**Background**

Laboratories keep samples in microplates and close them by welding a precut foil or film to the rims of the wells. Hand irons seal unevenly and burn fingers. We need a benchtop heat plate sealer, semi-automatic, for one plate at a time. The user lays the loose foil on the plate, sets temperature and time, and starts the cycle with one key.

**Goals**

- Seal plates 10 to 40 mm high, with 96 or 384 wells, including PCR plates with thin tubes.
- Press with 150 to 250 N, the same for every plate height.
- Seal at up to 170 °C, ready within 5 minutes of a cold start.
- Release a hand caught by anything that moves at 15 N or less.
- Keep hands off the hot face throughout loading, sealing and unloading.
- Let the user clean the cold hot face, with the mains dead while it is exposed.

**Constraints**

- Volume: 1,500 a year.
- Size when closed: 200 mm wide, 380 mm deep and 400 mm high at most. While being loaded it must stay on a bench 600 mm deep.
- Mass: 14 kg at most, so that one person can move it.
- Supply: 230 V through an IEC C14 inlet, 500 W at most.
- Plates: ANSI/SLAS footprint, 127.76 × 85.48 mm. The 96 wells have a 9 mm pitch, with A1 at 14.38 and 11.24 mm from the edges.
- Use: indoors at 15 to 30 °C, wiped with 70% ethanol. Outside faces stay below 60 °C.
- Safety: IEC 61010-1.
- Maker: an instrument firm with its own assembly and test. It buys from the usual trade suppliers of castings, turned and milled parts, rubber, sheet metal, plastics, forgings, extrusions, springs, circuit boards and catalogue parts.

# The design

## What the plate and the hand ask for

The 96 wells cover about 105 × 69 mm, so the hot face must be larger than that. Plate heights differ by 30 mm, yet the force must not. The foil lies loose and curls. The load case is 200 N between hot face and plate, plus about 20 N from a hand that sets ware down.

## Getting the plate under the heat

1. **A motorised drawer.** A hinged hot lid would swing its hot face open in front of the user. A turntable keeps hands away, but to carry a plate 134 mm its nest must sit 67 mm from the pivot. The far corner then sweeps a radius of √(109.7² + 63.9²) = 127 mm on one side, and the plate fills 64 mm on the other. That leaves 9 of the 200 mm allowed for nest rim, gaps and both walls. A drawer needs little more than the plate's width.

2. **Stroke 134 mm.** With the drawer open, the plate's rear edge stands just in front of the knob, so plate and adapter lift straight up. The two profile rails are screwed under the tray and run in carriages fixed to the deck. Their length is 134 of stroke + 40 of carriage + 6 to spare = 180 mm. The carriages sit under the press axis, so the sealing force goes straight down through them.

3. **Rack and pinion.** A 20-tooth, module 1 pinion on a 0.26 N m stepper could push with 0.26 / 0.010 = 26 N, 11 N more than a caught hand may feel. So the controller halves the motor's current to 0.65 A, which leaves about 13 N, and reverses the drawer when the motor's driver senses a stall. A 5 N magnet keeps the drawer shut without power and leaves 8 N to open it against friction; a 12 N magnet would leave 1 N.

4. **The nest.** An aluminium carrier has a recess of 128.4 × 86.2 mm, which leaves 0.64 and 0.72 mm of play. PCR plates rest by their deck on a drilled adapter, with their tubes free in its holes. Turned over, the adapter backs 384-well plates. A 5 mm block backs plates that stand in the nest itself.

5. **A loose steel frame on the foil.** It is 1.5 mm thick and holds the foil's ends down. The hot face passes through its window. Two adjustable side rests locate it at each plate's height. Its rear edge reaches 6 mm under the knob, so it goes in at a slant.

## The same force on every plate

6. **The hot face comes down.** Lifting the plate would keep the heater leads still, but a lifter would have to pick the nest out through the drawer's floor.

7. **Screw, springs and a sensor.** Four springs of 3.96 N/mm sit between crosshead and hot head, preloaded by 8 mm. After contact the crosshead runs on until a flag trips an optical sensor at 4 mm: 4 × 3.96 × 12 = 190 N. The head's weight adds about 9 N. With a fixed stroke instead, these springs would vary by 30 × 15.8 = 474 N over the range of plates. The head hangs on shoulder screws with clearance, so it levels itself on the plate.

8. **Lead screw stepper, Tr8 × 2, rated 260 N.** The slope of its thread is 2 / (π × 7) = 0.09, low enough for friction to hold the force during the dwell. Its travel is 55 mm.

9. **A closed frame.** Deck, two 1.5 mm steel cheeks and an 8 mm aluminium bridge carry the force in a loop round the plate. With 200 N in the middle of the 159 mm bridge, the moment is 7,950 N mm. At the motor's hole 29.6 mm of width is left: 7,950 / (29.6 × 8² / 6) = 25 MPa. Two 10 mm rods hang from the bridge and guide the crosshead. The right one has a fitted seat. The left one has clearance and takes its place from its bush, so it is not forced out of line.

## Heat at the foil and nowhere else

10. **Platen of 6061 aluminium, 114 × 80 × 14 mm, with two 200 W cartridges.** Taken as solid it weighs 0.345 kg. Warming it by 150 K takes 0.345 × 900 × 150 / 400 = 116 s before losses.

11. **Steatite spacers, 10 mm long.** Each conducts about 2.5 × 34 × 10⁻⁶ / 0.010 × 150 = 1.3 W. Stainless screws on disc springs hold the stack tight while it grows. A stainless shield covers the platen's top, front and sides.

12. **A separate cut-out.** It opens at 220 °C whatever the controller does, and is reset by hand.

## Hands, mains and the mouth

13. **The drawer front floats.** Two springs hold it on the tray with 3.4 N each. Whatever is caught behind it lifts it off and frees one of two switches, and the drawer reverses.

14. **A hinged bar over the mouth.** It catches what rides in on top of the plate and stands higher than the mouth. Two 2.6 N switches sit 24 mm below its pivot and the push comes at 31.5 mm: 2 × 2.6 × 24 / 31.5 = 4 N.

15. **Guard and baffle.** With the drawer out, a steel guard behind the nest laps under a fixed phenolic baffle, with a 2 mm gap between them.

16. **Cleaning door in the left side.** Its tongue holds two stacked mains switches closed, one for each pole. A single switch could leave the live pole unbroken, as some mains plugs fit either way round. Sliding the door off stops heaters and motors.

## Making 1,500 a year

- **Injection moulded:** fascia, bezel, drawer front, safety bar, knob, buttons and light guide. Their shaped show faces justify moulds, which ask for even walls and draft. The enclosure parts are flame-retardant PC-ABS.
- **Laser-cut and bent steel:** base, deck, cheeks, tray, guard, covers, cleaning door, rear panel, heat shield and sensor flag. They need no special tools, but holes must stay clear of bends.
- **Cut from flat stock:** pressure plate, crosshead, bridge, carrier, front plate, seal frame, support block and baffle. Stock thicknesses are kept; only the carrier's nest is milled.
- **Milled aluminium:** platen, adapter and uprights, with rounded inside corners.
- **Extruded aluminium:** edge strips and side rests, sawn to length.
- **Cut teeth:** acetal rack, milled, and brass pinion, hobbed.
- **Others:** window and mask are die-cut, guide rods turned, springs coiled.
- **Bought:** motors, rails, heaters, probe, cut-out, switches, relay, 24 V supply, fan, inlet, display and fasteners.

## Order of assembly

1. Fit the feet to the base, then the right cheek with supply and controller.
2. Build the deck with motor, rails, tray, carrier and guard. Run one stroke before fixing the left rail, so that it lies parallel to the right one. Set the pinion's mesh through the holes in the tray, then screw the deck to the right cheek.
3. Build the hot head from the platen upwards, then add springs and crosshead.
4. Add bridge, motor and rods. Tighten the left rod last, with the crosshead raised.
5. Fit the press and baffle, and close the frame with the left cheek.
6. Fit bezel and fascia, then the floating drawer front.
7. Fit the rear panel, wire the mains, and add covers and door.
8. Check force and temperature; test earth, insulation and both trips.

## Check against the brief

- **Plate height 10 to 40 mm:** met, 8 to 45 mm. The hot face comes down to 115 mm, 8 mm above the nest's floor; the baffle's edge is 50 mm above it.
- **Force 150 to 250 N:** met, 190 + 9 = 199 N at every height; with springs a quarter off, it's still 152 to 247 N.
- **170 °C:** met; the platen is laid out for 190 °C, where even at 30 W/m²K it loses only 0.024 × 30 × 170 = 122 of its 400 W. **Within 5 minutes:** to be tested; 116 s without losses.
- **Release at 15 N:** to be tested, at the drawer front and the bar first. Where a finger is caught between the nest's own posts and the side of the mouth, or between a tall plate and the baffle, or a hand stands in the way of the opening drawer, only the motor's limit acts: 0.26 × 0.65 / 1.3 / 0.010 = 13 N, until the stall reverses the drawer. What the moving drawer's momentum adds there is to be tested too. Whether the loaded drawer still runs on so little, without false stalls, is to be tested. The press pushes far harder, but runs only with the drawer shut, out of a hand's reach.
- **Hands off the hot face:** met with the drawer open or shut. Missed in mid-stroke, when the way under the baffle is open because plates need it. A shutter must cover the hot face from below whenever the drawer isn't shut, and for cleaning it must open by hand, only from behind the cleaning door, whose switches stop its drive. That drive, its room and its own heat have to be worked out.
- **Cleaning with dead mains:** missed. The door's two switches break both poles of all that lies behind them. But the wires from the inlet to these switches, and the terminals at both ends, can stay live until the inlet's own two-pole switch is off. A fixed cover must keep hands and wet cloths off all that stays live; its shape, clear of the drawer and of the hot head's moving leads, has to be worked out. The front 31.5 mm of the platen lies beyond the door's opening and must be reached at a slant. Nothing yet keeps the door on while the platen is hot, and the display is dark once it's off: the door must get a hot-surface mark and a waiting time, found by test.
- **Closed size:** met, 174 × 340 × 362 mm over knob, rocker and door screw.
- **Bench depth while loading:** met, 461 mm, with 139 mm left for the mains plug.
- **Mass:** met as drawn, about 12 kg; the shutter, cover, rim and floor still to come must stay within the other 2 kg.
- **Power:** met, 400 + 50 = 450 W; the 24 V supply's losses and the shutter's drive have 50 W left.
- **Footprint and well pitch:** met; the nest takes 127.76 × 85.48 mm with the play given above, and the adapter's 9 mm grid puts A1 at 14.38 and 11.24 mm.
- **Outside below 60 °C, use at 15 to 30 °C, and IEC 61010-1:** to be tested.
- **Wiping with 70% ethanol:** to be tested on the mouldings and the window. Missed for a larger spill: nothing is sealed and the tray has no rim, so it can run down inside. The tray must get a rim, and a floor that is closed once the pinion's mesh is set, to keep a spilt plate off the mains parts; a spill test must prove it. How the rim closes at the slotted side bends, and at the rear edge where leads, end stop and sensor vane leave the tray, has to be worked out.

The shutter, the cover over what stays live, the door's hot-surface mark with its waiting time, and the tray's rim and closed floor aren't in the model below. Each keeps someone from being hurt, so I won't release it without them.

design.py (build123d, millimetres) builds the pieces and their assembly, and ends with product, the parts list, where each made piece names the folder of its shop programs. Its other words: bodies: what moves as one, the first standing still; joins: how the copies of a body hold; joints: a tree, each at 0 in the pose drawn; stops: copies that meet at the end of a range; couples: gears, screws, belts and cables; followers: pushed along until they touch; springs: their two ends; order: each copy with the way it comes from, and how far; show: about six seconds of the product at work; comes_out: pulls right out; beside: lies by the product; yearly: how many are made in a year; spec: the ratings, loads, sizes and flows of such a product; harnesses: wires and cables with their ends, holds and runs, cut to length. Part 1 of 3:

FILE: design.py
"""Benchtop microplate heat sealer, with its drawer open and its platen raised."""
from functools import cache
from math import acos, asin, cos, degrees, pi, radians, sin, tan

from build123d import *


# Housing; y = 0 is the seam between bezel and covers
HALF, TOP, DEPTH, CORNER = 85.5, 362, 259, 12
CHIN_Z, CHIN_X, FLOOR = 15, 68, 24
WALL, DRAFT = 2.5, 0.5
NOSE_Y, NOSE_Z, BOW_R, CROWN, BLEND_R = -61.5, 200, 2500, 4.5, 50
BROW_Y, SLOPE = -15, 21
FACET = (22, -55, CHIN_Z), (HALF, -53, 80), (HALF, -9, FLOOR)
SEAM = (-4, 0), (-4, 26), (-48, 82), (-49, 257), (6, 400)
BEZEL_SCREWS = [(s * x, z) for x, z in ((70, 37), (50, 332)) for s in (1, -1)]
SEAM_RIBS = [(s * 81.3, z) for z in (175, 210, 245) for s in (1, -1)]
COVER_T, COVER_X, COVER_Z, LIP = 1.2, 84.5, 361, 0.9
PORT_X, PORT_Z = 75, 351.5  # screw port of the edge strips
FEET = [(x, y) for x in (60, -60) for y in (14, 243)]
MOUTH_HALF, MOUTH_LOW, MOUTH_TOP = 80.5, 94, 164

# Controls
WINDOW_Z, WINDOW_W, WINDOW_H, WINDOW_R, WINDOW_T, MASK_T = 291, 2 * HALF - 1, 50, 0.5, 1.5, 0.5
VIEW, DISPLAY = (120, 39), (128, 42, 4)
KNOB_Z, KNOB_D, KNOB_H, KNOB_Y, DISH_D = 219, 40, 18, -74.5, 52
BUTTON_X, BUTTON_D, BUTTON_Y, BUTTON_SEAT = 60, 17.5, -61.2, -55.8
LIGHT_Y, LIGHT_Z, LIGHT = NOSE_Y + WALL + 0.3, 177.5, (26, 2.6)
BAR_HALF, BAR_TOP, BAR_PROUD = 76, 169, 1
BAR_SWITCH_X, BAR_SWITCH_Z, BAR_PIVOT_Z, BAR_ARM, BAR_WALL, BAR_STOP = 60, 174, 198, (8, 2.5), 1.4, 0.8
KEY_Y, KEY_Z, KEY = -191.5, 150, (21, 5.5)
CLICK, KNOB_PUSH, TALL_SWITCH, LOW_SWITCH, PLUNGER_D = 0.25, 0.5, 13, 7.3, 3.5
CAP_PLAY, CAP_STOP = 0.4, 0.6  # a cap's gaps to the panel and to the board
PCB, PANEL_Y, KEY_BOARD_Y = 1.6, -46.2, -185.2
PANEL_BOARD, PANEL_BOARD_Z = (140, 74), 202
PANEL_SCREWS = [(x, z) for x in (40, -40) for z in (232, 186)]
KEY_BOARD, KEY_BOARD_Z, KEY_SCREW_X = (64, 28), 142, 18
BAR_PIVOT_Y, BAR_PIVOTS = PANEL_Y - LOW_SWITCH - BAR_ARM[1] / 2, [(s * BAR_SWITCH_X, BAR_PIVOT_Z) for s in (1, -1)]

# Chassis
PLATE_T, PLATE_R, CHEEK_T, INSIDE = 3, 2, 1.5, 79.5
BASE_TOP = FLOOR + PLATE_T
REAR_Y = DEPTH - CHEEK_T
CHEEK_END, CHEEK_TOP = 243, 342
BASE_SCREWS = [(y, 35) for y in (25, 125, 225)]
DECK_SCREWS = [(y, 82) for y in (20, 105, 190)]
COVER_SCREWS = [(70, y) for y in (45, 130, 215)]
REAR_SCREWS = [(x, 35) for x in (55, -55)]
TOP_SCREWS = [(x, 351) for x in (45, -45)]
DOOR, DOOR_Y, DOOR_Z, DOOR_SCREW_Y, DOOR_SLIDE, TONGUE_Y, TONGUE_W = (80, 64), 48, 146, 95, 5, 124, 10
DOOR_PLAY = 0.6  # room for paint and bends at the door's flanges and hooks
TONGUE_SLOT, TONGUE_SLOT_Y = (DOOR_SLIDE + 3.5, TONGUE_W + 2), TONGUE_Y + DOOR_SLIDE / 2
V3, V3_HOLES, V3_PLUNGER, V3_PRESSED = (27.8, 15.9, 10.3), [(-11.1, 5.15), (11.1, -5.15)], (6.3, 9), 1.75  # V3 microswitch
INTERLOCK_Y, INTERLOCK_Z = TONGUE_Y - V3_PLUNGER[1], DOOR_Z - V3_PLUNGER[0]
INTERLOCK_SCREWS = [(INTERLOCK_Y + y, INTERLOCK_Z + z) for z, y in V3_HOLES]
BAFFLE_Y, BAFFLE_Z, BAFFLE_T, BAFFLE_TABS, BAFFLE_TAB = -33.5, (157, 222), 3, (174, 206), 12

# Drawer
STROKE, FRONT_HALF, FRONT_LOW, FRONT_TOP, FRONT_BACK, FRONT_STEP = 134, 78.5, 96.5, 161.5, -173, 3.5
TRAY_Z, TRAY_HALF, TRAY_SIDE, TRAY_R, TRAY_STEP, TRAY_END = 105, 78, 10, 1.5, 42, 61
TRAY_UNDER, TRAY_FRONT = TRAY_Z - PLATE_T, FRONT_BACK - PLATE_T
TRAY_SLOTS = (-137, -68)
FRONT_PLATE, FLOAT_Z, FLOAT_PIN, FLOAT_GUIDE, FLOAT_STOP = (136, 46, 1.5), 134, 4, 10, 5
FRONT_SCREWS = [(x, FLOAT_Z + z) for x in (58, -58) for z in (-14, 14)]
FLOAT_GUIDES, FLOAT_STOPS = ([(s * x, FLOAT_Z) for s in (1, -1)] for x in (42, 58))
FLOAT, FLOAT_Y = FLOAT_STOP - FRONT_PLATE[2], TRAY_FRONT - FRONT_PLATE[2]
FRONT_SPRING_D, FRONT_SPRING_WIRE, FRONT_SPRING_COILS, FRONT_SPRING_FREE, FRONT_SPRING_L = 6, 0.5, 5, 13, FLOAT_GUIDE - FRONT_PLATE[2]
TRIP_X, TRIP_Y, TRIP_HINGE, TRIP_LEVER, TRIP_REST = 22, KEY_BOARD_Y + PCB, (-5.4, 0, 6.8), 10.8, 12.5
TRIP_HELD = degrees(asin((TRAY_FRONT - TRIP_Y - TRIP_HINGE[2] - 0.15) / TRIP_LEVER))
SBS, NEST, NEST_Y, NEST_LEAD, NEST_DEPTH, CARRIER_T = (127.76, 85.48), (128.4, 86.2), -117.5, 0.6, 3, 5  # ANSI/SLAS 1 footprint and its nest
CARRIER, CARRIER_Y = (148, 138), -101
CARRIER_Z = TRAY_Z + CARRIER_T
ADAPTER_H, ADAPTER_R, WELLS, WELL_PITCH, WELL_D, WELL_DEPTH = 30, 3, (12, 8), 9, 6.6, 20  # ANSI/SLAS 4
LAND, LAND_R, BELT, SUPPORT_T = (110.8, 74.8), 4, (4, 15), 5  # the land goes inside an ANSI/SLAS skirt
GRIP_Z, GRIP_H, GRIP_DEPTH, RECESS, RECESS_R, RECESS_DEPTH = 10, 6, 2.5, (108.4, 72.4), 3, 3
PLATE_H, PLATE_BODY, PLATE_RIM, TUBE_D, TUBE_L, TUBE_CONE, TUBE_ANGLE = 16, (123.5, 82), 2, 6, 15, 11, 17
SEAL_FRAME, FRAME_WINDOW, SPARES = (140, 98, 1.5), (117, 84), (-150, 170)
UPRIGHT, UPRIGHT_X, UPRIGHT_Y, GUARD_POST_Y, UPRIGHT_PITCH, UPRIGHT_SLOT, UPRIGHT_TAP = (6, 16, 28), 70.5, -91.5, -41, 9.6, 3.5, 7.5
THUMB_Z, REST_TRAVEL, REST_WEB, REST_W, REST_H, GUARD_SCREW_Z = 7.5, 14, 3, 21, 30, 121
UPRIGHTS = [(s * UPRIGHT_X, y) for y in (UPRIGHT_Y, GUARD_POST_Y) for s in (1, -1)]
UPRIGHT_SCREWS = [(x, y + s * UPRIGHT_PITCH / 2) for x, y in UPRIGHTS for s in (1, -1)]
CARRIER_SCREWS = [(x, -165.5) for x in (40, -40)]
GUARD_HALF, GUARD_Y, GUARD_TOP = UPRIGHT_X + UPRIGHT[0] / 2 + CHEEK_T, -29.5, BAFFLE_Z[0] - 2

# Drawer drive
PRESS_Y = NEST_Y + STROKE
RAIL_X, RAIL_Y, RAIL_L, RAIL_H, GUIDE_H = 50, -50, 180, 6.5, 10
RAIL_SCREWS = [(x, RAIL_Y + y) for x in (RAIL_X, -RAIL_X) for y in (-80, -20, 40, 80)]
CARRIAGE_HOLES = [(x, y) for x in (7.5, -7.5) for y in (8, -8)]
CARRIAGE_SCREWS = [(s * RAIL_X + x, PRESS_Y + y) for s in (1, -1) for x, y in CARRIAGE_HOLES]
MAGNET_D, MAGNET_H, MAGNET_Z = 6, 4.5, 98
MAGNET_Y = TRAY_END + STROKE + MAGNET_H
DECK_Z, DECK_FRONT, DECK_END = TRAY_UNDER - GUIDE_H, -44, MAGNET_Y - PLATE_R
MODULE, TEETH, BACKLASH, FACE, HUB_D, HUB_L, HUB_SCREW, PINION_BORE = 1, 20, 0.15, 6, 15, 14, 10, 5.02
PITCH_R = MODULE * TEETH / 2
PINION_X, PINION_Y, PINION_Z, MOTOR_SPACER = -5, 28, TRAY_UNDER - FACE - 0.5, 15
RACK_X, RACK_W, RACK_GAPS = PINION_X + PITCH_R, 12, range(-46, 4)
RACK_ENDS = [pi * MODULE * k for k in (RACK_GAPS[0] - 0.5, RACK_GAPS[-1] + 0.5)]
RACK_SCREWS = [(6.5, y) for y in (-96, -48, 0)]
RACK_TAPS = [(RACK_X + x, PINION_Y + y) for x, y in RACK_SCREWS]
NEMA_HOLES = [(x, y) for x in (15.5, -15.5) for y in (15.5, -15.5)]  # NEMA 17
MOTOR_SCREWS = [(PINION_X + x, PINION_Y + y) for x, y in NEMA_HOLES]
RACK_KEY_HOLE = (NEMA_HOLES[1][0] - PITCH_R, NEMA_HOLES[1][1])
STOP_X, STOP_Y, VANE_X, VANE_Y, FORK_PITCH = 23, TRAY_END - PLATE_T - 3.5, -29, 52, 19
LEAD_X, LEAD_CLIPS, LOOP_X, LOOP_Z, CLIP_BORE, CLIP_T, CLIP_REACH = -64, (-150, -55, 22), -48, 122, 2.4, 1.25, 6
CLIP_R = CLIP_BORE / 2 + CLIP_T
FORKS = [(VANE_X, VANE_Y), (VANE_X, VANE_Y + STROKE)]
FORK_SCREWS = [(x + s * FORK_PITCH / 2, y) for x, y in FORKS for s in (1, -1)]

# Press; x and y count from the lead screw
PLATEN, PLATEN_R, PLATEN_TAPS, PLATEN_Z, LIFT, LEAD = (114, 80, 14), 3, {3: 7.5, 4: 9.5}, 166, 55, 2
HEATER_X, HEATER_Z, HEATER_D, HEATER_IN, SENSOR_X, SENSOR_D, SENSOR_IN = 28, 6, 8, 75, 44, 5, 40
SET_SCREWS, KNOCK_OUT = [(x, 36) for x in (HEATER_X, -HEATER_X, SENSOR_X)], 4  # the screws bear on the cold ends
CUTOUT_Y, CUTOUT_PITCH, EARTH_X, EARTH_Z = 22, 24, -17, 7
CUTOUT_SCREWS = [(s * CUTOUT_PITCH / 2, CUTOUT_Y) for s in (1, -1)]
SPACERS, SPACER_H = [(x, y) for x in (50, -50) for y in (24, -24)], 10
DISC_D, DISC_BORE, DISC_T, DISC_FREE, DISC_L = 8, 4.2, 0.4, 0.6, 0.45  # DIN 2093 A 8
SHIELD_T, SHIELD, SKIRT = 1, (124, 88), 21
PRESSURE_PLATE, NOTCH = (116, 80, 8), (36, 29)
SPRINGS, SHOULDER_D, SHOULDER_HOLE, SHOULDER_L = [(x, y) for x in (28, -28) for y in (13, -13)], 8, 8.3, 80
SPRING_D, SPRING_WIRE, SPRING_COILS, SPRING_FREE = 12, 1.6, 15, 78
CROSSHEAD, ROD_X, ROD_D, BUSH_D, BUSH_L, BUSH_FLANGE = (126, 52, 10), 50, 10, 16, 16, 3
NUT_SCREWS = [(8, 0), (0, 8), (-8, 0), (0, -8)]
BRIDGE_Z, BRIDGE_T, BRIDGE_SCREWS, BRIDGE_TAP, DOWELS, DOWEL_IN = 298, 8, (1, 11), 9, (-8, 20), 6
ROD_TAP, SPIGOT_D, SPIGOT_L, SPIGOT_PLAY, SPIGOT_HOLE, RELIEF = 12, 8, 7.5, 0.02, 8.4, 0.4
FORK_X, FORK_HOLE_DEPTH, FLAG_Y, FLAG_W, OVERTRAVEL = 40, 5.5, 35, 10, 4
FORK_HOLES = [FORK_X + s * FORK_PITCH / 2 for s in (1, -1)]
FLAG_SCREWS = [(FORK_X - x, FLAG_Y) for x in (17.5, 6.5)]
PLATEN_TOP = PLATEN_Z + PLATEN[2]
SHIELD_Z = PLATEN_TOP + SPACER_H
SEAT_Z = SHIELD_Z + SHIELD_T + PRESSURE_PLATE[2]
HEAD_Z = SEAT_Z + SHOULDER_L
BEAMS = (HEAD_Z - CROSSHEAD[2] / 2, BRIDGE_Z + BRIDGE_T / 2)
SPRING_L = SHOULDER_L - CROSSHEAD[2]
GROOVE_D, GROOVE_W = 8, 1.1  # DIN 6799
CLIPS = (HEAD_Z + BUSH_FLANGE, HEAD_Z + BUSH_FLANGE - BUSH_L - LIFT - 1)
GROOVES = [BRIDGE_Z - z - 0.5 for z in CLIPS]
ROD_L = GROOVES[1] + 3.5
TIE_X, TIE_Y, TIE_Z = 32, 50, 228

# Electrics
CONTROLLER, CONTROLLER_Y, CONTROLLER_Z, STANDOFF = (130, 82), 174, 298, 8
CONTROLLER_HOLES = [(x, y) for x in (60, 0, -60) for y in (36, -36)]
SUPPLY_Y, SUPPLY_Z = 166, 209
SUPPLY_HOLES = [(x, y) for x in (37, -37) for y in (31, -31)]
INLET_X, INLET_Z, WASHER_T, LUG_T = -45, 130, 0.5, 0.8
REAR_STUDS, CHEEK_STUDS, LEFT_STUD = [(x, REAR_Y, z) for x, z in ((-12, 105), (-8, 150), (30, 105))], [(INSIDE, 208, 128), (INSIDE, 165, 145)], (-INSIDE, 152, 145)
BASE_STUD, TRAY_STUD, GUARD_STUD = (20, 228, BASE_TOP), (-60, 0, TRAY_Z), (-20, GUARD_Y, 114)
RELAY_X, RELAY_Z, RELAY_PITCH = -40, 222, 47.6
FAN_X, FAN_Z, FAN_FLANGE = -10, 305, 4
FAN_SCREWS = [(FAN_X + x, FAN_Z + z) for x in (25, -25) for z in (25, -25)]
RELAY_SCREWS = [(RELAY_X, RELAY_Z + s * RELAY_PITCH / 2) for s in (1, -1)]
TIES = {"panel 1": (20, 236), "panel 2": (75, 236), "probe": (92, 268), "forks": (80, 298), "motor": (80, 326), "key 1": (120, 148), "key 2": (106, 200), "drawer 1": (120, 58), "drawer 2": (232, 85), "drawer 3": (232, 160)}
CHEEK_TIES = {1: list(TIES.values()), -1: [(150, 200), (140, 166)]}

# What clicks inside the bought mains switch and encoder
ROCKER_OUT, ROCKER_TILT, POLES, STEM = 2, 9, (3.2, -3.2), (4.4, 11, 12.5)
ROCKER_PIVOT = (INLET_X, DEPTH + ROCKER_OUT, INLET_Z + 14)
SWITCH_WELL = 2 * STEM[2] * sin(radians(ROCKER_TILT)) + STEM[0] * cos(radians(ROCKER_TILT))
BLADE_CREST, BLADE_SLOPE, BLADE, BLADE_FOOT = 14, 15, (8, 3, 0.6), 2
TOGGLE_D, TOGGLE_L, TOGGLE_NOSE, TOGGLE_WIRE, TOGGLE_FREE, TOGGLE_RATE = 2.6, 6.5, 0.5, 0.3, 9.5, 0.85
TOGGLE_REACH = (BLADE_CREST * cos(radians(BLADE_SLOPE)) - TOGGLE_NOSE) / cos(radians(ROCKER_TILT + BLADE_SLOPE)) + TOGGLE_NOSE
TOGGLE_FITTED = TOGGLE_REACH - TOGGLE_L
DETENTS, WHEEL_R, WHEEL_ROOT, WHEEL_Z, WHEEL_T, ENCODER_ROOM = 20, 4, 3.7, 2.5, 3.2, (10.8, 11.6, 4.2)
LEAF_T, LEAF_W, LEAF_X, LEAF_NOSE, LEAF_BEND, LEAF_ROOT = 0.2, 2.8, 4.5, 0.9, 0.3, -6.2
DOME_D, DOME_T, DOME_RISE, DOME_Z = 10, 0.05, 0.55, 1

RIGHT, LEFT, BACK, FRONT, UP, DOWN = (1, 0, 0), (-1, 0, 0), (0, 1, 0), (0, -1, 0), (0, 0, 1), (0, 0, -1)
ABOVE, BELOW = (Align.CENTER, Align.CENTER, Align.MIN), (Align.CENTER, Align.CENTER, Align.MAX)
SCREEN = Plane((0, BROW_Y - (TOP - WINDOW_Z) * tan(radians(SLOPE)), WINDOW_Z), RIGHT, (0, -cos(radians(SLOPE)), sin(radians(SLOPE))))


def on(point, axis=UP, x=None):
    return Plane(point, x or (BACK if axis[0] else RIGHT), axis).location


def holes(points, axis, d, depth):
    """Holes into a face that looks along axis."""
    with Locations(*[on(p, axis) for p in points]):
        Cylinder(d / 2, depth, align=BELOW, mode=Mode.SUBTRACT)


def block(xs, ys, zs, mode=Mode.ADD):
    with Locations(tuple(sum(v) / 2 for v in (xs, ys, zs))):
        Box(*(abs(b - a) for a, b in (xs, ys, zs)), mode=mode)


def flange(corner, out, up, width, height, t, r=None):
    """A square bend and its leg; corner is the middle of the outside corner line."""
    r = r or t
    with BuildPart() as leg:
        with BuildSketch(Plane(corner, out, Vector(out).cross(Vector(up)))):
            with Locations((-r - t, r + t)):
                Circle(r + t)
                Circle(r, mode=Mode.SUBTRACT)
                Rectangle(r + t, r + t, align=(Align.MIN, Align.MAX), mode=Mode.INTERSECT)
            with Locations((0, r + t)):
                Rectangle(t, height - r - t, align=(Align.MAX, Align.MIN))
        extrude(amount=width / 2, both=True)
    return leg.part


def turned(*profile):
    """A round body from its (radius, height) outline."""
    with BuildPart() as body:
        with BuildSketch(Plane.XZ):
            Polygon(*profile, align=None)
        revolve(axis=Axis.Z)
    return body.part


def ring(outer, bore, length):
    return turned((bore / 2, 0), (outer / 2, 0), (outer / 2, length), (bore / 2, length))


# Moulded front


@cache
def behind_face(inset):
    """All that lies behind the sloped and crowned front, or behind a skin so far inside it."""
    with BuildPart() as body:
        for x in (-HALF - 5, 0, HALF + 5):
            with BuildSketch(Plane.YZ.offset(x)) as section:
                brow = BROW_Y + inset / cos(radians(SLOPE))
                Polygon((20, 0), (20, TOP + 10), (brow + 10 * tan(radians(SLOPE)), TOP + 10), (brow - TOP * tan(radians(SLOPE)), 0), align=None)
                with Locations((NOSE_Y + CROWN * (x / HALF) ** 2 + BOW_R, NOSE_Z)):
                    Circle(BOW_R - inset, mode=Mode.INTERSECT)
                fillet(section.vertices().sort_by(Axis.X)[0], BLEND_R - inset)
        loft()
    return body.part


def outline(inset, taper=DRAFT):
    """The housing's front outline, drawn forward with draft."""
    half = [(CHIN_X, CHIN_Z), (HALF, FLOOR), (HALF, TOP - CORNER), (HALF - CORNER, TOP)]
    with BuildPart() as prism:
        for y in (0, 70):
            with BuildSketch(Plane.XZ.offset(y)):
                Polygon(*half, *[(-x, z) for x, z in half[::-1]], align=None)
                if shrink := inset + y * tan(radians(taper)):
                    offset(amount=-shrink, kind=Kind.INTERSECTION)
        loft(ruled=True)
    return prism.part


def behind_seam():
    with BuildPart() as region:
        with BuildSketch(Plane.YZ):
            Polygon((SEAM[0][0], -50), (60, -50), (60, TOP + 60), (SEAM[-1][0], TOP + 60), *SEAM[::-1], align=None)
        extrude(amount=HALF + 60, both=True)
    return region.part


def fascia_body(inset):
    a, b, c = map(Vector, FACET)
    with BuildPart() as body:
        add(outline(inset))
        add(behind_face(inset), mode=Mode.INTERSECT)
        for s in (1, -1):
            n = (b - a).cross(c - a)
            split(bisect_by=Plane((s * a.X, a.Y, a.Z), z_dir=(s * n.X, n.Y, n.Z)).offset(inset))
    return body.part


def pocket(width, height, depth):
    """A recess in the slope, whose lower wall clears the mould's pull."""
    with BuildPart() as recess:
        for rise in (0, depth + 1):
            with BuildSketch(SCREEN.offset(rise - depth)):
                with Locations((0, -0.21 * rise)):
                    Rectangle(width + 0.06 * rise, height + 0.42 * rise)
        loft(ruled=True)
    return recess.part


def boss(x, y, z, d, length):
    """A drafted post that rises forward from its end at y."""
    return on((x, y, z), FRONT) * turned((0, 0), (d / 2, 0), (d / 2 + length / 90, length), (0, length))


def pilots(spots, y, d, face):
    """Core pins for self-tapping screws, as deep as the face's wall allows."""
    with BuildPart() as pins:
        for x, z in spots:
            add(on((x, y, z), FRONT) * turned((0, 0), (d / 2, 0), (d / 2 - 0.45, 45), (0, 45)))
        add(face, mode=Mode.INTERSECT)
    return pins.part


@cache
def fascia_room():
    with BuildPart() as room:
        add(fascia_body(WALL))
        add(pocket(2 * HALF, WINDOW_H + 2 * WALL, WINDOW_T + MASK_T + WALL), mode=Mode.SUBTRACT)
        add(pocket(DISPLAY[0] + 2 * WALL, DISPLAY[1] + 4, WINDOW_T + MASK_T + DISPLAY[2] + WALL), mode=Mode.SUBTRACT)
        with Locations(on((0, NOSE_Y + 5.5, KNOB_Z), FRONT)):
            Cone(KNOB_D / 2 + 2, DISH_D / 2 + 3, 4, align=ABOVE, mode=Mode.SUBTRACT)
        for s in (1, -1):
            add(boss(s * BUTTON_X, BUTTON_SEAT, KNOB_Z, BUTTON_D + 6, 3), mode=Mode.SUBTRACT)
    return room.part


def make_fascia():
    with BuildPart() as fascia:
        add(fascia_body(0))
        edges = [e for f in fascia.faces() if f.normal_at().Y < -0.5 for e in f.edges()]
        fillet([e for e in edges if edges.count(e) == 1], 2)
        add([fascia_room(), behind_seam()], mode=Mode.SUBTRACT)
        add([boss(x, -WALL, z, 8.4, 40) & fascia_body(1) for x, z in BEZEL_SCREWS])
        add([boss(x, PANEL_Y, z, 5.8, 16) & fascia_body(1) for x, z in PANEL_SCREWS])
        with BuildSketch(Plane.XZ.offset(-SEAM[2][0] - 3.5)):  # ribs that reach into the bezel and line up the seam
            with Locations(*SEAM_RIBS):
                Rectangle(3, 1.4)
        with BuildSketch(Plane.XZ.offset(-BAR_PIVOT_Y - 1.5)):  # cradles of the safety bar
            with Locations(*BAR_PIVOTS):
                with GridLocations(BAR_ARM[0] + 2.5, 1, 2, 1):
                    Rectangle(1.4, 7)
        add(extrude(amount=15, taper=-0.6, mode=Mode.PRIVATE) & fascia_body(1))
        with Locations(*[(x, BAR_PIVOT_Y + 0.7, z) for x, z in BAR_PIVOTS]):
            Box(BAR_ARM[0] + 5, 4, BAR_ARM[1] + 0.3, mode=Mode.SUBTRACT)
        add([pilots(BEZEL_SCREWS, -WALL, 3.4, fascia_body(WALL)), pilots(PANEL_SCREWS, PANEL_Y, 2.3, fascia_body(WALL))], mode=Mode.SUBTRACT)
        add(pocket(2 * HALF + 2, WINDOW_H + 0.4, WINDOW_T + MASK_T), mode=Mode.SUBTRACT)
        add(pocket(DISPLAY[0] + 0.8, DISPLAY[1] + 0.8, WINDOW_T + MASK_T + DISPLAY[2] + 0.2), mode=Mode.SUBTRACT)
        add(pocket(90, 14, 12), mode=Mode.SUBTRACT)  # way for the display's leads
        add(on((0, NOSE_Y, KNOB_Z), FRONT) * turned((0, -7), (KNOB_D / 2 + 0.5, -7), (KNOB_D / 2 + 0.6, -3), (DISH_D / 2 + 1, 0.6), (0, 0.6)), mode=Mode.SUBTRACT)
        for s in (1, -1):
            add(boss(s * BUTTON_X, BUTTON_SEAT + 1, KNOB_Z, BUTTON_D + 0.6, 8), mode=Mode.SUBTRACT)
        with BuildSketch(Plane.XZ.offset(50)):
            with Locations((0, (MOUTH_LOW + MOUTH_TOP) / 2)):
                RectangleRounded(2 * MOUTH_HALF, MOUTH_TOP - MOUTH_LOW, 3)
            with Locations((0, MOUTH_TOP)):
                Rectangle(2 * BAR_HALF + 0.6, 2 * (BAR_TOP - MOUTH_TOP) + 0.6)
            with Locations((0, LIGHT_Z)):
                Rectangle(LIGHT[0] + 0.4, LIGHT[1] + 0.4)
        extrude(amount=15, mode=Mode.SUBTRACT)
        with BuildSketch(Plane.XY.offset(LIGHT_Z)):  # scoop round the status light
            with BuildLine():
                ThreePointArc((-40, NOSE_Y - 2.5), (0, NOSE_Y + 1.2), (40, NOSE_Y - 2.5))
                Line((-40, NOSE_Y - 2.5), (40, NOSE_Y - 2.5))
            make_face()
        revolve(axis=Axis((0, NOSE_Y - 2.5, LIGHT_Z), RIGHT), mode=Mode.SUBTRACT)
    return fascia.part


def make_bezel():
    with BuildPart() as bezel:
        add(outline(0))
        add(behind_seam(), mode=Mode.INTERSECT)
        add(outline(2.9, -DRAFT), mode=Mode.SUBTRACT)
        with BuildSketch(Plane.XZ) as lugs:
            add(Plane.XZ.to_local_coords(outline(1).faces().sort_by(Axis.Y)[-1]))
            with Locations((0, TOP / 2 + 4)):
                Rectangle(2 * HALF, 274, mode=Mode.SUBTRACT)
                RectangleRounded(86, 342, 5, mode=Mode.SUBTRACT)
            with Locations(*BEZEL_SCREWS):
                Circle(2.3, mode=Mode.SUBTRACT)
            with Locations((PORT_X, PORT_Z), (-PORT_X, PORT_Z)):
                Circle(1.6, mode=Mode.SUBTRACT)
        extrude(amount=WALL)
    return bezel.part


def make_window():
    with BuildPart() as window:
        with BuildSketch():
            RectangleRounded(WINDOW_W, WINDOW_H, WINDOW_R)
        extrude(amount=WINDOW_T)
    return window.part


def make_display_mask():
    with BuildPart() as mask:
        with BuildSketch():
            RectangleRounded(WINDOW_W, WINDOW_H, WINDOW_R)
            RectangleRounded(*VIEW, WINDOW_R, mode=Mode.SUBTRACT)
        extrude(amount=MASK_T)
    return mask.part


def make_knob():
    with BuildPart() as knob:
        Cone(KNOB_D / 2, KNOB_D / 2 - 0.4, KNOB_H, align=BELOW)
        fillet(knob.edges().sort_by(Axis.Z)[-1], 1.2)
        with Locations((0, 0, -1.8)):
            Cone(KNOB_D / 2 - 1.8, KNOB_D / 2 - 2.15, KNOB_H - 1.8, align=BELOW, mode=Mode.SUBTRACT)
        for wall, taper, mode in ((1.2, -0.55, Mode.ADD), (0, 0.55, Mode.SUBTRACT)):  # takes a 6 mm D shaft
            with BuildSketch(Plane.XY.offset(-11.8)):
                Circle(3.15 + wall)
                with Locations((0, 1.6 + wall)):
                    Rectangle(9, 3, align=(Align.CENTER, Align.MIN), mode=Mode.SUBTRACT)
            extrude(amount=10, taper=taper, mode=mode)
        with BuildSketch(Plane.XY.offset(-11.8)):  # crush ribs, 0.1 into the shaft all round
            with PolarLocations(3.5, 2, 220, 100, endpoint=True):
                Circle(0.6)
            with Locations((1.2, 2), (-1.2, 2)):
                Circle(0.6)
        extrude(amount=10)
    return knob.part


def socket():
    """A collar that sits loosely on a tactile switch's plunger; the panel keeps the cap on."""
    return Pos(0, 0, -2.5) * ring(5.8, PLUNGER_D + 0.2, 2.5)


def make_button():
    r, seat, skirt = BUTTON_D / 2, BUTTON_Y - BUTTON_SEAT - CAP_PLAY, BUTTON_Y - PANEL_Y + CAP_STOP
    with BuildPart() as button:
        add(turned((0, 0), (r - 0.1, 0), (r, seat), (r + 2, seat), (r + 2, seat - 1.2), (r, seat - 1.2), (r - 0.1, skirt), (r - 1.4, skirt), (r - 1.6, -2), (0, -2)))
        fillet(button.edges().sort_by(Axis.Z)[-1], 0.8)
        add(Pos(0, 0, -2) * socket())
    return button.part


def make_light_guide():
    with BuildPart() as guide:
        Box(*LIGHT, 2, align=ABOVE)
        Box(LIGHT[0] + 4, LIGHT[1] + 4, 1.5, align=BELOW)
        for z, size in ((-1.5, LIGHT), (LIGHT_Y - PANEL_Y + 2, (8, LIGHT[1] - 0.4))):  # pipe to the lamps
            with BuildSketch(Plane.XY.offset(z)):
                Rectangle(*size)
        loft()
    return guide.part


def make_safety_bar():
    """It hangs in the fascia's cradles, so a push anywhere on it swings its arms onto their switches."""
    middle, height, (wide, thick) = Plane.XZ.offset(-BAR_PIVOT_Y), BAR_TOP - MOUTH_TOP, BAR_ARM
    with BuildPart() as bar:
        for wall, mode in ((0, Mode.ADD), (BAR_WALL, Mode.SUBTRACT)):
            with BuildSketch(middle):
                with Locations((0, MOUTH_TOP + height / 2)):
                    Rectangle(2 * (BAR_HALF - wall), height - 2 * wall)
            add(extrude(amount=10, taper=0.6, mode=Mode.PRIVATE) & behind_face(wall - BAR_PROUD), mode=mode)
        with BuildSketch(middle):  # a stiffening web, and tails by which the board keeps it in its cradles
            with Locations((0, BAR_TOP - BAR_WALL / 2)):
                Rectangle(PANEL_BOARD[0], BAR_WALL)
            with Locations(*BAR_PIVOTS):
                Rectangle(wide / 2, BAR_WALL)
        extrude(amount=BAR_PIVOT_Y - PANEL_Y + BAR_STOP, taper=0.6)
        with Locations(*[(x, BAR_PIVOT_Y, z) for x, z in BAR_PIVOTS]):
            Box(wide, thick, BAR_PIVOT_Z - BAR_TOP + 0.5, align=BELOW)
            Cylinder(thick / 2, wide + 5, rotation=(0, 90, 0))
    return bar.part


def front_body(inset):
    with BuildPart() as body:
        with BuildSketch(Plane.XZ.offset(-FRONT_BACK - STROKE)):
            with Locations((0, (FRONT_LOW + FRONT_TOP) / 2)):
                RectangleRounded(2 * (FRONT_HALF - inset), FRONT_TOP - FRONT_LOW - 2 * inset, 3.2 - inset)
        extrude(amount=30, taper=DRAFT + 0.2)
        add(behind_face(inset), mode=Mode.INTERSECT)
    return Pos(0, -STROKE) * body.part


def make_drawer_front():
    with BuildPart() as front:
        add(front_body(0))
        fillet(front.faces().sort_by(Axis.Y)[0].edges(), 1.5)
        add(front_body(WALL), mode=Mode.SUBTRACT)
        block((-HALF, HALF), (TRAY_FRONT, FRONT_BACK), (FRONT_LOW, FRONT_LOW + FRONT_STEP), Mode.SUBTRACT)
        for spots, y in ((FRONT_SCREWS, FLOAT_Y), ([(s * KEY_SCREW_X, KEY_BOARD_Z) for s in (1, -1)], KEY_BOARD_Y)):
            add([boss(x, y, z, 5.8, 22) & front_body(1) for x, z in spots])
            add(pilots(spots, y, 2.3, front_body(WALL)), mode=Mode.SUBTRACT)
        with BuildSketch(Plane.XZ.offset(STROKE + 55)):
            with Locations((0, KEY_Z)):
                RectangleRounded(KEY[0] + 0.8, KEY[1] + 0.8, 0.9)
        extrude(amount=10, mode=Mode.SUBTRACT)
    return front.part


def make_key():
    board = KEY_Y - KEY_BOARD_Y
    with BuildPart() as key:
        with BuildSketch():
            RectangleRounded(*KEY, 0.5)
        extrude(amount=3.8, taper=0.6)
        with Locations((0, 0, 0.9 - CAP_PLAY)):
            Box(KEY[0] + 4, KEY[1] + 3.5, 1.2, align=BELOW)
        holes([(0, 0, board + LOW_SWITCH)], UP, PLUNGER_D + 0.2, 2)
        add(Pos(0, 0, board + LOW_SWITCH) * socket())
        with BuildSketch():  # legs that stop on the board
            with GridLocations(KEY[0] + 1.4, 1, 2, 1):
                Rectangle(1.6, KEY[1])
        extrude(amount=board + CAP_STOP, taper=0.6)
        with BuildSketch(Plane.XY.offset(2.6)):
            with GridLocations(12.6, 1, 2, 1):
                Rectangle(5.8, KEY[1] - 2.4)
        extrude(amount=-4, taper=-0.6, mode=Mode.SUBTRACT)
    return key.part


# Chassis and covers


def make_base():
    t, r, half = PLATE_T, PLATE_R, INSIDE - PLATE_T - PLATE_R
    with BuildPart() as base:
        block((-half, half), (t + r, REAR_Y - t - r), (FLOOR, BASE_TOP))
        add(flange((0, 0, FLOOR), FRONT, UP, 2 * half, 22, t, r))
        add(flange((0, REAR_Y, FLOOR), BACK, UP, 2 * REAR_SCREWS[0][0] + 14, 18, t, r))
        for s in (1, -1):
            add(flange((s * INSIDE, 125, FLOOR), (s, 0, 0), UP, 226, 18, t, r))
            holes([(s * INSIDE, y, z) for y, z in BASE_SCREWS], (s, 0, 0), 3, t)
            holes([(s * x, y, FLOOR) for x, y in COVER_SCREWS], DOWN, 3, t)
        holes([(x, y, FLOOR) for x, y in FEET], DOWN, 4.5, t)
        holes([BASE_STUD], UP, 4, t)
        holes([(x, 0, z) for x, z in BEZEL_SCREWS[:2]], FRONT, 4.6, t)
        holes([(x, REAR_Y, z) for x, z in REAR_SCREWS], BACK, 3, t)
    return base.part


def make_deck():
    t, r = PLATE_T, PLATE_R
    with BuildPart() as deck:
        block((t + r - INSIDE, INSIDE - t - r), (DECK_FRONT, DECK_END), (DECK_Z - t, DECK_Z))
        for s in (1, -1):
            add(flange((s * INSIDE, (DECK_FRONT + DECK_END) / 2, DECK_Z), (s, 0, 0), DOWN, DECK_END - DECK_FRONT, 17, t, r))
            holes([(s * INSIDE, y, z) for y, z in DECK_SCREWS], (s, 0, 0), 3, t)
        holes([(x, y, DECK_Z) for x, y in CARRIAGE_SCREWS], UP, 3.4, t)
        with BuildSketch(Plane.XY.offset(DECK_Z)):  # slots set the pinion's mesh with the rack in place
            with Locations(*MOTOR_SCREWS):
                SlotCenterToCenter(1, 3.4)
        extrude(amount=-t, mode=Mode.SUBTRACT)
        holes([(PINION_X, PINION_Y, DECK_Z)], UP, 25, t)
        holes([(x, y, DECK_Z) for x, y in FORK_SCREWS], UP, 3, t)
        holes([(STOP_X, STOP_Y, DECK_Z)], UP, 4.3, t)
        holes([(x, y, DECK_Z) for x, y in RAIL_SCREWS[2::4]], UP, 8, t)  # the rails' screws pass over these, and are tightened once the drawer runs freely
        add(flange((STOP_X, MAGNET_Y + t, DECK_Z - t), BACK, UP, 16, 17, t, r))
        holes([(STOP_X, MAGNET_Y, MAGNET_Z)], FRONT, 3, t)
        holes([(x, y, DECK_Z) for x, y in FORKS], UP, 10, t)
    return deck.part


def cheek(s, rear):
    """A side of the press frame, whose nose lines the drawer's mouth."""
    t, out = CHEEK_T, (s, 0, 0)
    nose = [(2 * t, BAFFLE_Z[1]), (BAFFLE_Y - 7, BAFFLE_Z[1]), (BAFFLE_Y - 7, MOUTH_TOP + 4), (-50, MOUTH_TOP + 4), (-50, DECK_Z - 3), (2 * t, DECK_Z - 3)]
    with BuildPart() as side:
        with BuildSketch(Plane.YZ.offset(s * (INSIDE + t / 2))) as web:
            Polygon((2 * t, FLOOR + 4), (CHEEK_END, FLOOR + 4), *rear, (2 * t, CHEEK_TOP), *nose, align=None)
            fillet([v for v in web.vertices() if v.Y < CHEEK_TOP or v.X > 2 * t], 3)
            with Locations(*CHEEK_TIES[s]):
                with GridLocations(8, 8, 2, 2):
                    Rectangle(4.5, 4.5, mode=Mode.SUBTRACT)
            with Locations(*[(BAFFLE_Y, z) for z in BAFFLE_TABS]):
                Rectangle(BAFFLE_T + 0.3, BAFFLE_TAB + 0.4, mode=Mode.SUBTRACT)
            if s < 0:
                with Locations((DOOR_Y + 3, DOOR_Z)):
                    RectangleRounded(DOOR[0] + 20, DOOR[1] + 4, 4, mode=Mode.SUBTRACT)
                with Locations((TONGUE_SLOT_Y, DOOR_Z)):
                    Rectangle(*TONGUE_SLOT, mode=Mode.SUBTRACT)
        extrude(amount=t / 2, both=True)
        x = s * (INSIDE + t)
        add(flange((x, 0, CHEEK_TOP - 10), FRONT, (-s, 0, 0), 20, 37, t))
        holes([(s * BEZEL_SCREWS[2][0], 0, BEZEL_SCREWS[2][1])], FRONT, 4.6, t)
        holes([(x, y, z) for y, z in BASE_SCREWS + DECK_SCREWS], out, 3.4, t)
        holes([(x, PRESS_Y + y, BRIDGE_Z + BRIDGE_T / 2) for y in BRIDGE_SCREWS], out, 3.4, t)
        holes([(x, PRESS_Y + y, BRIDGE_Z + BRIDGE_T / 2) for y in DOWELS], out, 3.1, t)
    return side.part


def make_right_cheek():
    with BuildPart() as side:
        add(cheek(1, [(CHEEK_END, CHEEK_TOP)]))
        holes([(INSIDE + CHEEK_T, SUPPLY_Y + y, SUPPLY_Z + z) for y, z in SUPPLY_HOLES], RIGHT, 3.4, CHEEK_T)
        holes([(INSIDE + CHEEK_T, CONTROLLER_Y + y, CONTROLLER_Z + z) for y, z in CONTROLLER_HOLES], RIGHT, 4.2, CHEEK_T)
        holes(CHEEK_STUDS, LEFT, 4, CHEEK_T)
    return side.part


def make_left_cheek():
    with BuildPart() as side:
        add(cheek(-1, [(CHEEK_END, DECK_Z + 5), (165, DECK_Z + 5), (165, 215), (60, CHEEK_TOP)]))
        holes([LEFT_STUD], RIGHT, 4, CHEEK_T)
        holes([(-INSIDE, y, z) for y, z in INTERLOCK_SCREWS], RIGHT, 4.2, CHEEK_T)
    return side.part


def make_baffle():
    """It hangs in front of the hot head, between this and both the mouth and the panel's electronics."""
    with BuildPart() as baffle:
        block((0.3 - INSIDE, INSIDE - 0.3), BAFFLE_Z, (0, BAFFLE_T))
        with Locations(*[(0, z) for z in BAFFLE_TABS]):
            Box(2 * (INSIDE + CHEEK_T) + 1, BAFFLE_TAB, BAFFLE_T, align=ABOVE)
    return baffle.part


def make_rear_panel():
    t, edge = CHEEK_T, COVER_X - COVER_T - 0.1
    with BuildPart() as panel:
        with BuildSketch(Plane.XZ.offset(-DEPTH)):
            half = [(edge - 2 * t, FLOOR), (edge - 2 * t, TOP - 8.5), (HALF - CORNER, COVER_Z - 4.5)]
            Polygon(*half, *[(-x, z) for x, z in half[::-1]], align=None)
            with Locations((INLET_X, INLET_Z)):
                Rectangle(27.5, 47.5, mode=Mode.SUBTRACT)
            with Locations((FAN_X, FAN_Z), (0, 66)):  # outlet and intake
                with GridLocations(1, 7, 1, 6):
                    SlotOverall(46, 4, mode=Mode.SUBTRACT)
            with Locations((0, 66)):
                with GridLocations(100, 7, 2, 6):
                    SlotOverall(40, 4, mode=Mode.SUBTRACT)
        extrude(amount=t)
        for s in (1, -1):
            add(flange((s * edge, DEPTH, 183), (s, 0, 0), FRONT, 318, 12, t))
        holes([(x, DEPTH, z) for x, z in REAR_SCREWS + [(PORT_X, PORT_Z), (-PORT_X, PORT_Z)]], BACK, 3.4, t)
        holes([(x, DEPTH, z) for x, z in RELAY_SCREWS], BACK, 4.5, t)
        holes([(x, DEPTH, z) for x, z in TOP_SCREWS + FAN_SCREWS], BACK, 4.2, t)
        holes([(x, DEPTH, z) for x, z in BEZEL_SCREWS[:2]], BACK, 8, t)  # for a long screwdriver
        holes(REAR_STUDS, FRONT, 4, t)
    return panel.part


def side_cover(s):
    t = COVER_T
    with BuildPart() as cover:
        block((s * (COVER_X - t), s * COVER_X), (0.6, REAR_Y - 0.2), (FLOOR + t, TOP - CORNER - 0.8))
        add(flange((s * COVER_X, 129, FLOOR - t), DOWN, (-s, 0, 0), 200, 21, t))
        holes([(s * x, y, FLOOR - t) for x, y in COVER_SCREWS], DOWN, 3.6, t)
    return cover.part


def make_right_cover():
    return side_cover(1)


def make_left_cover():
    with BuildPart() as cover:
        add(side_cover(-1))
        with BuildSketch(Plane.YZ.offset(-COVER_X)):  # cleaning hatch
            with Locations((DOOR_Y, DOOR_Z)):
                RectangleRounded(*DOOR, 1)
            with Locations((DOOR_SCREW_Y, DOOR_Z)):
                Circle(2.1)
            with Locations((TONGUE_SLOT_Y, DOOR_Z)):
                Rectangle(*TONGUE_SLOT)
        extrude(amount=COVER_T, mode=Mode.SUBTRACT)
    return cover.part


def make_cleaning_door():
    """Slid forward, it hooks behind the cover, and its tongue presses the mains interlock."""
    t, edge, front, tongue, depth = COVER_T, DOOR[1] / 2 - DOOR_PLAY, -DOOR[0] / 2, TONGUE_Y - DOOR_Y, 6
    with BuildPart() as door:
        block((front - 5, tongue - t), (2 * t - edge, edge - 2 * t), (0, t))
        fillet(door.edges().filter_by(Axis.Z), 2)
        add(flange((tongue + t, 0, t), RIGHT, DOWN, TONGUE_W, 26, t))  # reaches both switches
        for s in (1, -1):
            add(flange((-DOOR_SLIDE / 2, s * edge, t), (0, s, 0), DOWN, DOOR[0] - DOOR_SLIDE - 1, depth, t))
            block((front + 1 - DOOR_SLIDE, 0), (s * (edge - t), s * edge), (t - depth, -t - DOOR_PLAY))
        holes([(DOOR_SCREW_Y - DOOR_Y, 0, t)], UP, 3.4, t)
    return door.part


def make_top_cover():
    t, half = COVER_T, HALF - CORNER - 0.8
    with BuildPart() as cover:
        block((-half, half), (0.6, DEPTH - t), (COVER_Z - t, COVER_Z))
        add(flange((0, DEPTH + t, COVER_Z), BACK, DOWN, 2 * PORT_X - 10, 16, t))
        holes([(x, DEPTH + t, z) for x, z in TOP_SCREWS], BACK, 3.6, t)
    return cover.part


def make_edge_strip():
    """The origin is the housing's corner; slots take the top and side covers."""
    slot, port = LIP + COVER_T + 0.5, (PORT_X - HALF, PORT_Z - TOP)
    half = [(0, -CORNER), (0, -15.5), (-LIP, -15.5), (-LIP, -12.5), (-slot, -12.5), (-slot, -17), (-slot - 1.2, -17), (-slot - 1.2, -11.5)]
    with BuildPart() as strip:
        with BuildSketch():
            Polygon(*[(y, x) for x, y in half], *half[::-1], align=None)
            with Locations(Location(port, 45)):
                Circle(2.7)
                Rectangle(5, 2.6, align=(Align.MIN, Align.CENTER))
                Circle(1.15, mode=Mode.SUBTRACT)
                Rectangle(3, 1.2, align=(Align.MAX, Align.CENTER), mode=Mode.SUBTRACT)
        extrude(amount=REAR_Y / 2, both=True)
    return strip.part


# Drawer


def make_tray():
    t, r, step = PLATE_T, TRAY_R, TRAY_STEP
    edge, start = TRAY_HALF - t - r, FRONT_BACK + r
    with BuildPart() as tray:
        block((-edge, edge), (start, step), (TRAY_UNDER, TRAY_Z))
        block((VANE_X + t / 2 + r, STOP_X + 12), (step, TRAY_END - t - r), (TRAY_UNDER, TRAY_Z))
        for s in (1, -1):
            add(flange((s * TRAY_HALF, (start + step) / 2, TRAY_Z), (s, 0, 0), DOWN, step - start, TRAY_SIDE, t, r))
            for y in TRAY_SLOTS:  # slots run through the bend
                block((s * edge, s * TRAY_HALF), (y - 8, y + 8), (TRAY_Z - t - r, TRAY_Z), Mode.SUBTRACT)
        add(flange((0, FRONT_BACK - t, TRAY_UNDER), FRONT, UP, 2 * edge - 4, FRONT_TOP - 3.5 - TRAY_UNDER, t, r))
        add(flange((STOP_X, TRAY_END, TRAY_Z), BACK, DOWN, 12, 12, t, r))  # end stop
        add(flange((VANE_X - t / 2, VANE_Y, TRAY_Z), LEFT, DOWN, 9, TRAY_SIDE, t, r))  # vane for the position sensors
        holes([(x, FRONT_BACK, z) for x, z in FRONT_SCREWS], BACK, 8, t)
        holes([(x, FRONT_BACK, z) for x, z in FLOAT_GUIDES + FLOAT_STOPS], BACK, 3, t)
        holes([(x, y, TRAY_Z) for x, y in RAIL_SCREWS + RACK_TAPS + [(LEAD_X - CLIP_REACH, y) for y in LEAD_CLIPS]], UP, 3, t)
        holes([(x, y, TRAY_Z) for x, y in UPRIGHT_SCREWS + CARRIER_SCREWS], UP, 3.6, t)
        holes([(x, y, TRAY_Z) for x, y in MOTOR_SCREWS], UP, 4.5, t)  # for the key that sets the pinion's mesh
        holes([TRAY_STUD], UP, 4, t)
        add(flange((LOOP_X, step + r + t, TRAY_UNDER), BACK, UP, 12, LOOP_Z + 8 - TRAY_UNDER, t, r))  # tie point for the key's lead and the earth wire
        with Locations(*[(LOOP_X, step + r + t / 2, LOOP_Z + z) for z in (3, -3)]):
            Box(5, t, 3, mode=Mode.SUBTRACT)
    return tray.part


def make_front_plate():
    """It carries the drawer front. Springs hold it on the tray; whatever is caught behind the front lifts it off, and frees a trip switch."""
    width, height, t = FRONT_PLATE
    with BuildPart() as plate:
        with BuildSketch():
            with Locations((0, FLOAT_Z)):
                RectangleRounded(width, height, 3)
                RectangleRounded(KEY_BOARD[0], 10, 2, mode=Mode.SUBTRACT)
        extrude(amount=t)
        holes([(x, z, t) for x, z in FLOAT_GUIDES + FLOAT_STOPS], UP, FLOAT_PIN + 0.3, t)
        holes([(x, z, t) for x, z in FRONT_SCREWS], UP, 3.4, t)
    return plate.part


def make_front_spring():
    return ring(FRONT_SPRING_D, FRONT_SPRING_D - 2 * FRONT_SPRING_WIRE, FRONT_SPRING_L)


def make_carrier():
    with BuildPart() as carrier:
        with BuildSketch():
            with Locations((0, CARRIER_Y - NEST_Y)):
                RectangleRounded(*CARRIER, 3)
            RectangleRounded(LAND[0] + 0.6, LAND[1] + 0.6, LAND_R, mode=Mode.SUBTRACT)  # takes either side of the adapter, or the support block
        extrude(amount=CARRIER_T)
        with Locations((0, 0, CARRIER_T)):
            Box(*NEST, NEST_DEPTH, align=BELOW, mode=Mode.SUBTRACT)  # SBS nest
        chamfer(carrier.faces().sort_by(Axis.Z)[-1].inner_wires()[0].edges(), NEST_LEAD)
        holes([(x * (NEST[0] / 2 - 1), y * (NEST[1] / 2 - 1), CARRIER_T) for x in (1, -1) for y in (1, -1)], UP, 6, CARRIER_T)
        tips = [(x, y) for x, y in RAIL_SCREWS + RACK_TAPS if NEST_Y + NEST[1] / 2 < y < GUARD_Y]  # room for the tray's screws
        holes([(x, y - NEST_Y, CARRIER_T) for x, y in UPRIGHT_SCREWS + tips], UP, 3.6, CARRIER_T)
        holes([(x, y - NEST_Y, CARRIER_T) for x, y in CARRIER_SCREWS], UP, 3, CARRIER_T)
    return carrier.part


def make_upright():
    with BuildPart() as upright:
        Box(*UPRIGHT, align=ABOVE)
        with BuildSketch(Plane.YZ):
            SlotCenterPoint((0, THUMB_Z + REST_TRAVEL / 2), (0, THUMB_Z - 1), UPRIGHT_SLOT)
        extrude(amount=UPRIGHT[0], both=True, mode=Mode.SUBTRACT)
        holes([(0, s * UPRIGHT_PITCH / 2, 0) for s in (1, -1)], DOWN, 3, UPRIGHT_TAP)
    return upright.part


def make_side_rest():
    """A channel on an upright. It is set just above the plate, and locates the seal frame by its notches."""
    with BuildPart() as rest:
        block((-REST_WEB, 4), (-REST_W / 2, REST_W / 2), (0, REST_H))
        block((0, 4), (-UPRIGHT[1] / 2 - 0.2, UPRIGHT[1] / 2 + 0.2), (0, REST_H), Mode.SUBTRACT)
        holes([(0, 0, THUMB_Z)], RIGHT, 3, REST_WEB)
    return rest.part


def make_guard():
    t, half, low, top = CHEEK_T, GUARD_HALF, CARRIER_Z + 1, GUARD_TOP - 2 * CHEEK_T
    with BuildPart() as guard:
        block((2 * t - half, half - 2 * t), (GUARD_Y - t, GUARD_Y), (TRAY_Z + 0.5, top))
        add(flange((0, GUARD_Y, GUARD_TOP), UP, FRONT, 2 * half - 4 * t, 10, t))  # laps under the baffle
        for s in (1, -1):
            add(flange((s * half, GUARD_Y, (low + top) / 2), (s, 0, 0), FRONT, top - low, 19, t))
            holes([(s * half, GUARD_POST_Y, GUARD_SCREW_Z)], (s, 0, 0), 4.2, t)
        holes([GUARD_STUD], BACK, 4, t)
    return guard.part

def make_adapter():
    """A PCR plate lies on the land by its deck, with its tubes free in the holes."""
    with BuildPart() as adapter:
        with BuildSketch():
            RectangleRounded(*LAND, LAND_R)
        extrude(amount=ADAPTER_H)
        with BuildSketch(Plane.XY.offset(BELT[0])):
            RectangleRounded(*SBS, ADAPTER_R)
        extrude(amount=BELT[1] - BELT[0])
        with BuildSketch():  # turned over, the rim enters a 384-well plate's skirt and the floor backs its wells
            RectangleRounded(*RECESS, RECESS_R)
        extrude(amount=RECESS_DEPTH, mode=Mode.SUBTRACT)
        with Locations((SBS[0] / 2, 0, GRIP_Z), (-SBS[0] / 2, 0, GRIP_Z)):
            Box(2 * GRIP_DEPTH, SBS[1], GRIP_H, mode=Mode.SUBTRACT)
        with Locations((0, 0, ADAPTER_H)):
            with GridLocations(WELL_PITCH, WELL_PITCH, *WELLS):
                Hole(WELL_D / 2, WELL_DEPTH)
    return adapter.part


def make_support_block():
    """In place of the adapter, it backs the wells of a plate that stands in the nest."""
    with BuildPart() as support:
        with BuildSketch():
            RectangleRounded(*LAND, LAND_R)
        extrude(amount=SUPPORT_T)
    return support.part


def make_seal_frame():
    """It weighs down the ends of the film, and the platen passes through it."""
    width, depth, t = SEAL_FRAME
    with BuildPart() as frame:
        with BuildSketch() as blank:
            Rectangle(width, depth)
            Rectangle(*FRAME_WINDOW, mode=Mode.SUBTRACT)
            with Locations(*[(x, y - NEST_Y) for x, y in UPRIGHTS[:2]]):
                Rectangle(UPRIGHT[0] + 2 * REST_WEB + 1, REST_W + 1, mode=Mode.SUBTRACT)
            fillet(blank.vertices(), 1)
        extrude(amount=t)
    return frame.part


def make_rack():
    flank, gap = tan(radians(20)), pi * MODULE / 4 + BACKLASH / 2
    with BuildPart() as rack:
        with BuildSketch():
            with Locations((-MODULE, RACK_ENDS[0])):
                Rectangle(RACK_W, RACK_ENDS[1] - RACK_ENDS[0], align=Align.MIN)
            with Locations(*[(0, pi * MODULE * k) for k in RACK_GAPS]):
                Polygon(*[(x * MODULE, s * (gap - x * MODULE * flank)) for x, s in ((-1, -1), (1.25, -1), (1.25, 1), (-1, 1))], align=None, mode=Mode.SUBTRACT)
        extrude(amount=FACE)
        with Locations(*[on((x, y, 0), DOWN) for x, y in RACK_SCREWS]):
            CounterSinkHole(1.7, 3.4, FACE, 90)
        holes([(*RACK_KEY_HOLE, FACE)], UP, 3.4, FACE)
    return rack.part


def make_pinion():
    base, root = PITCH_R * cos(radians(20)), PITCH_R - 1.25 * MODULE
    involute = lambda r: tan(acos(base / r)) - acos(base / r)
    angle = lambda r: (pi * MODULE / 2 - BACKLASH) / (2 * PITCH_R) + involute(PITCH_R) - involute(max(r, base))
    flank = [(r * cos(angle(r)), r * sin(angle(r))) for r in (root, base, PITCH_R - 0.3, PITCH_R, PITCH_R + 0.5, PITCH_R + MODULE)]
    with BuildSketch() as tooth:
        with BuildLine():
            Polyline((0, 0), *flank[:2])
            Spline(*flank[1:])
            mirror(about=Plane.XZ)
            ThreePointArc(flank[-1], (PITCH_R + MODULE, 0), (flank[-1][0], -flank[-1][1]))
        make_face()
    with BuildPart() as pinion:
        with BuildSketch():
            Circle(root)
            with PolarLocations(0, TEETH):
                add(tooth.sketch)
        extrude(amount=FACE)
        Cylinder(HUB_D / 2, HUB_L, align=BELOW)
        holes([(0, 0, FACE)], UP, PINION_BORE, FACE + HUB_L)
        holes([(0, HUB_D / 2, -HUB_SCREW)], BACK, 3, HUB_D / 2)
    return pinion.part


# Press


def make_platen():
    width, depth, height = PLATEN
    with BuildPart() as platen:
        with BuildSketch():
            RectangleRounded(width, depth, PLATEN_R)
        extrude(amount=height)
        with Locations(*[on((s * HEATER_X, depth / 2, HEATER_Z), FRONT) for s in (1, -1)]):  # each bore ends in a hole for a drift
            add(turned((0, 0), (HEATER_D / 2, 0), (HEATER_D / 2, HEATER_IN + 0.45), (KNOCK_OUT / 2, HEATER_IN + 1.65), (KNOCK_OUT / 2, depth), (0, depth)), mode=Mode.SUBTRACT)
        holes([(SENSOR_X, depth / 2, HEATER_Z)], BACK, SENSOR_D + 0.1, SENSOR_IN)
        holes([(EARTH_X, depth / 2, EARTH_Z)], BACK, 4, PLATEN_TAPS[4])
        holes([(x, y, height) for x, y in SPACERS], UP, 4, PLATEN_TAPS[4])
        holes([(x, y, height) for x, y in SET_SCREWS + CUTOUT_SCREWS], UP, 3, PLATEN_TAPS[3])
    return platen.part
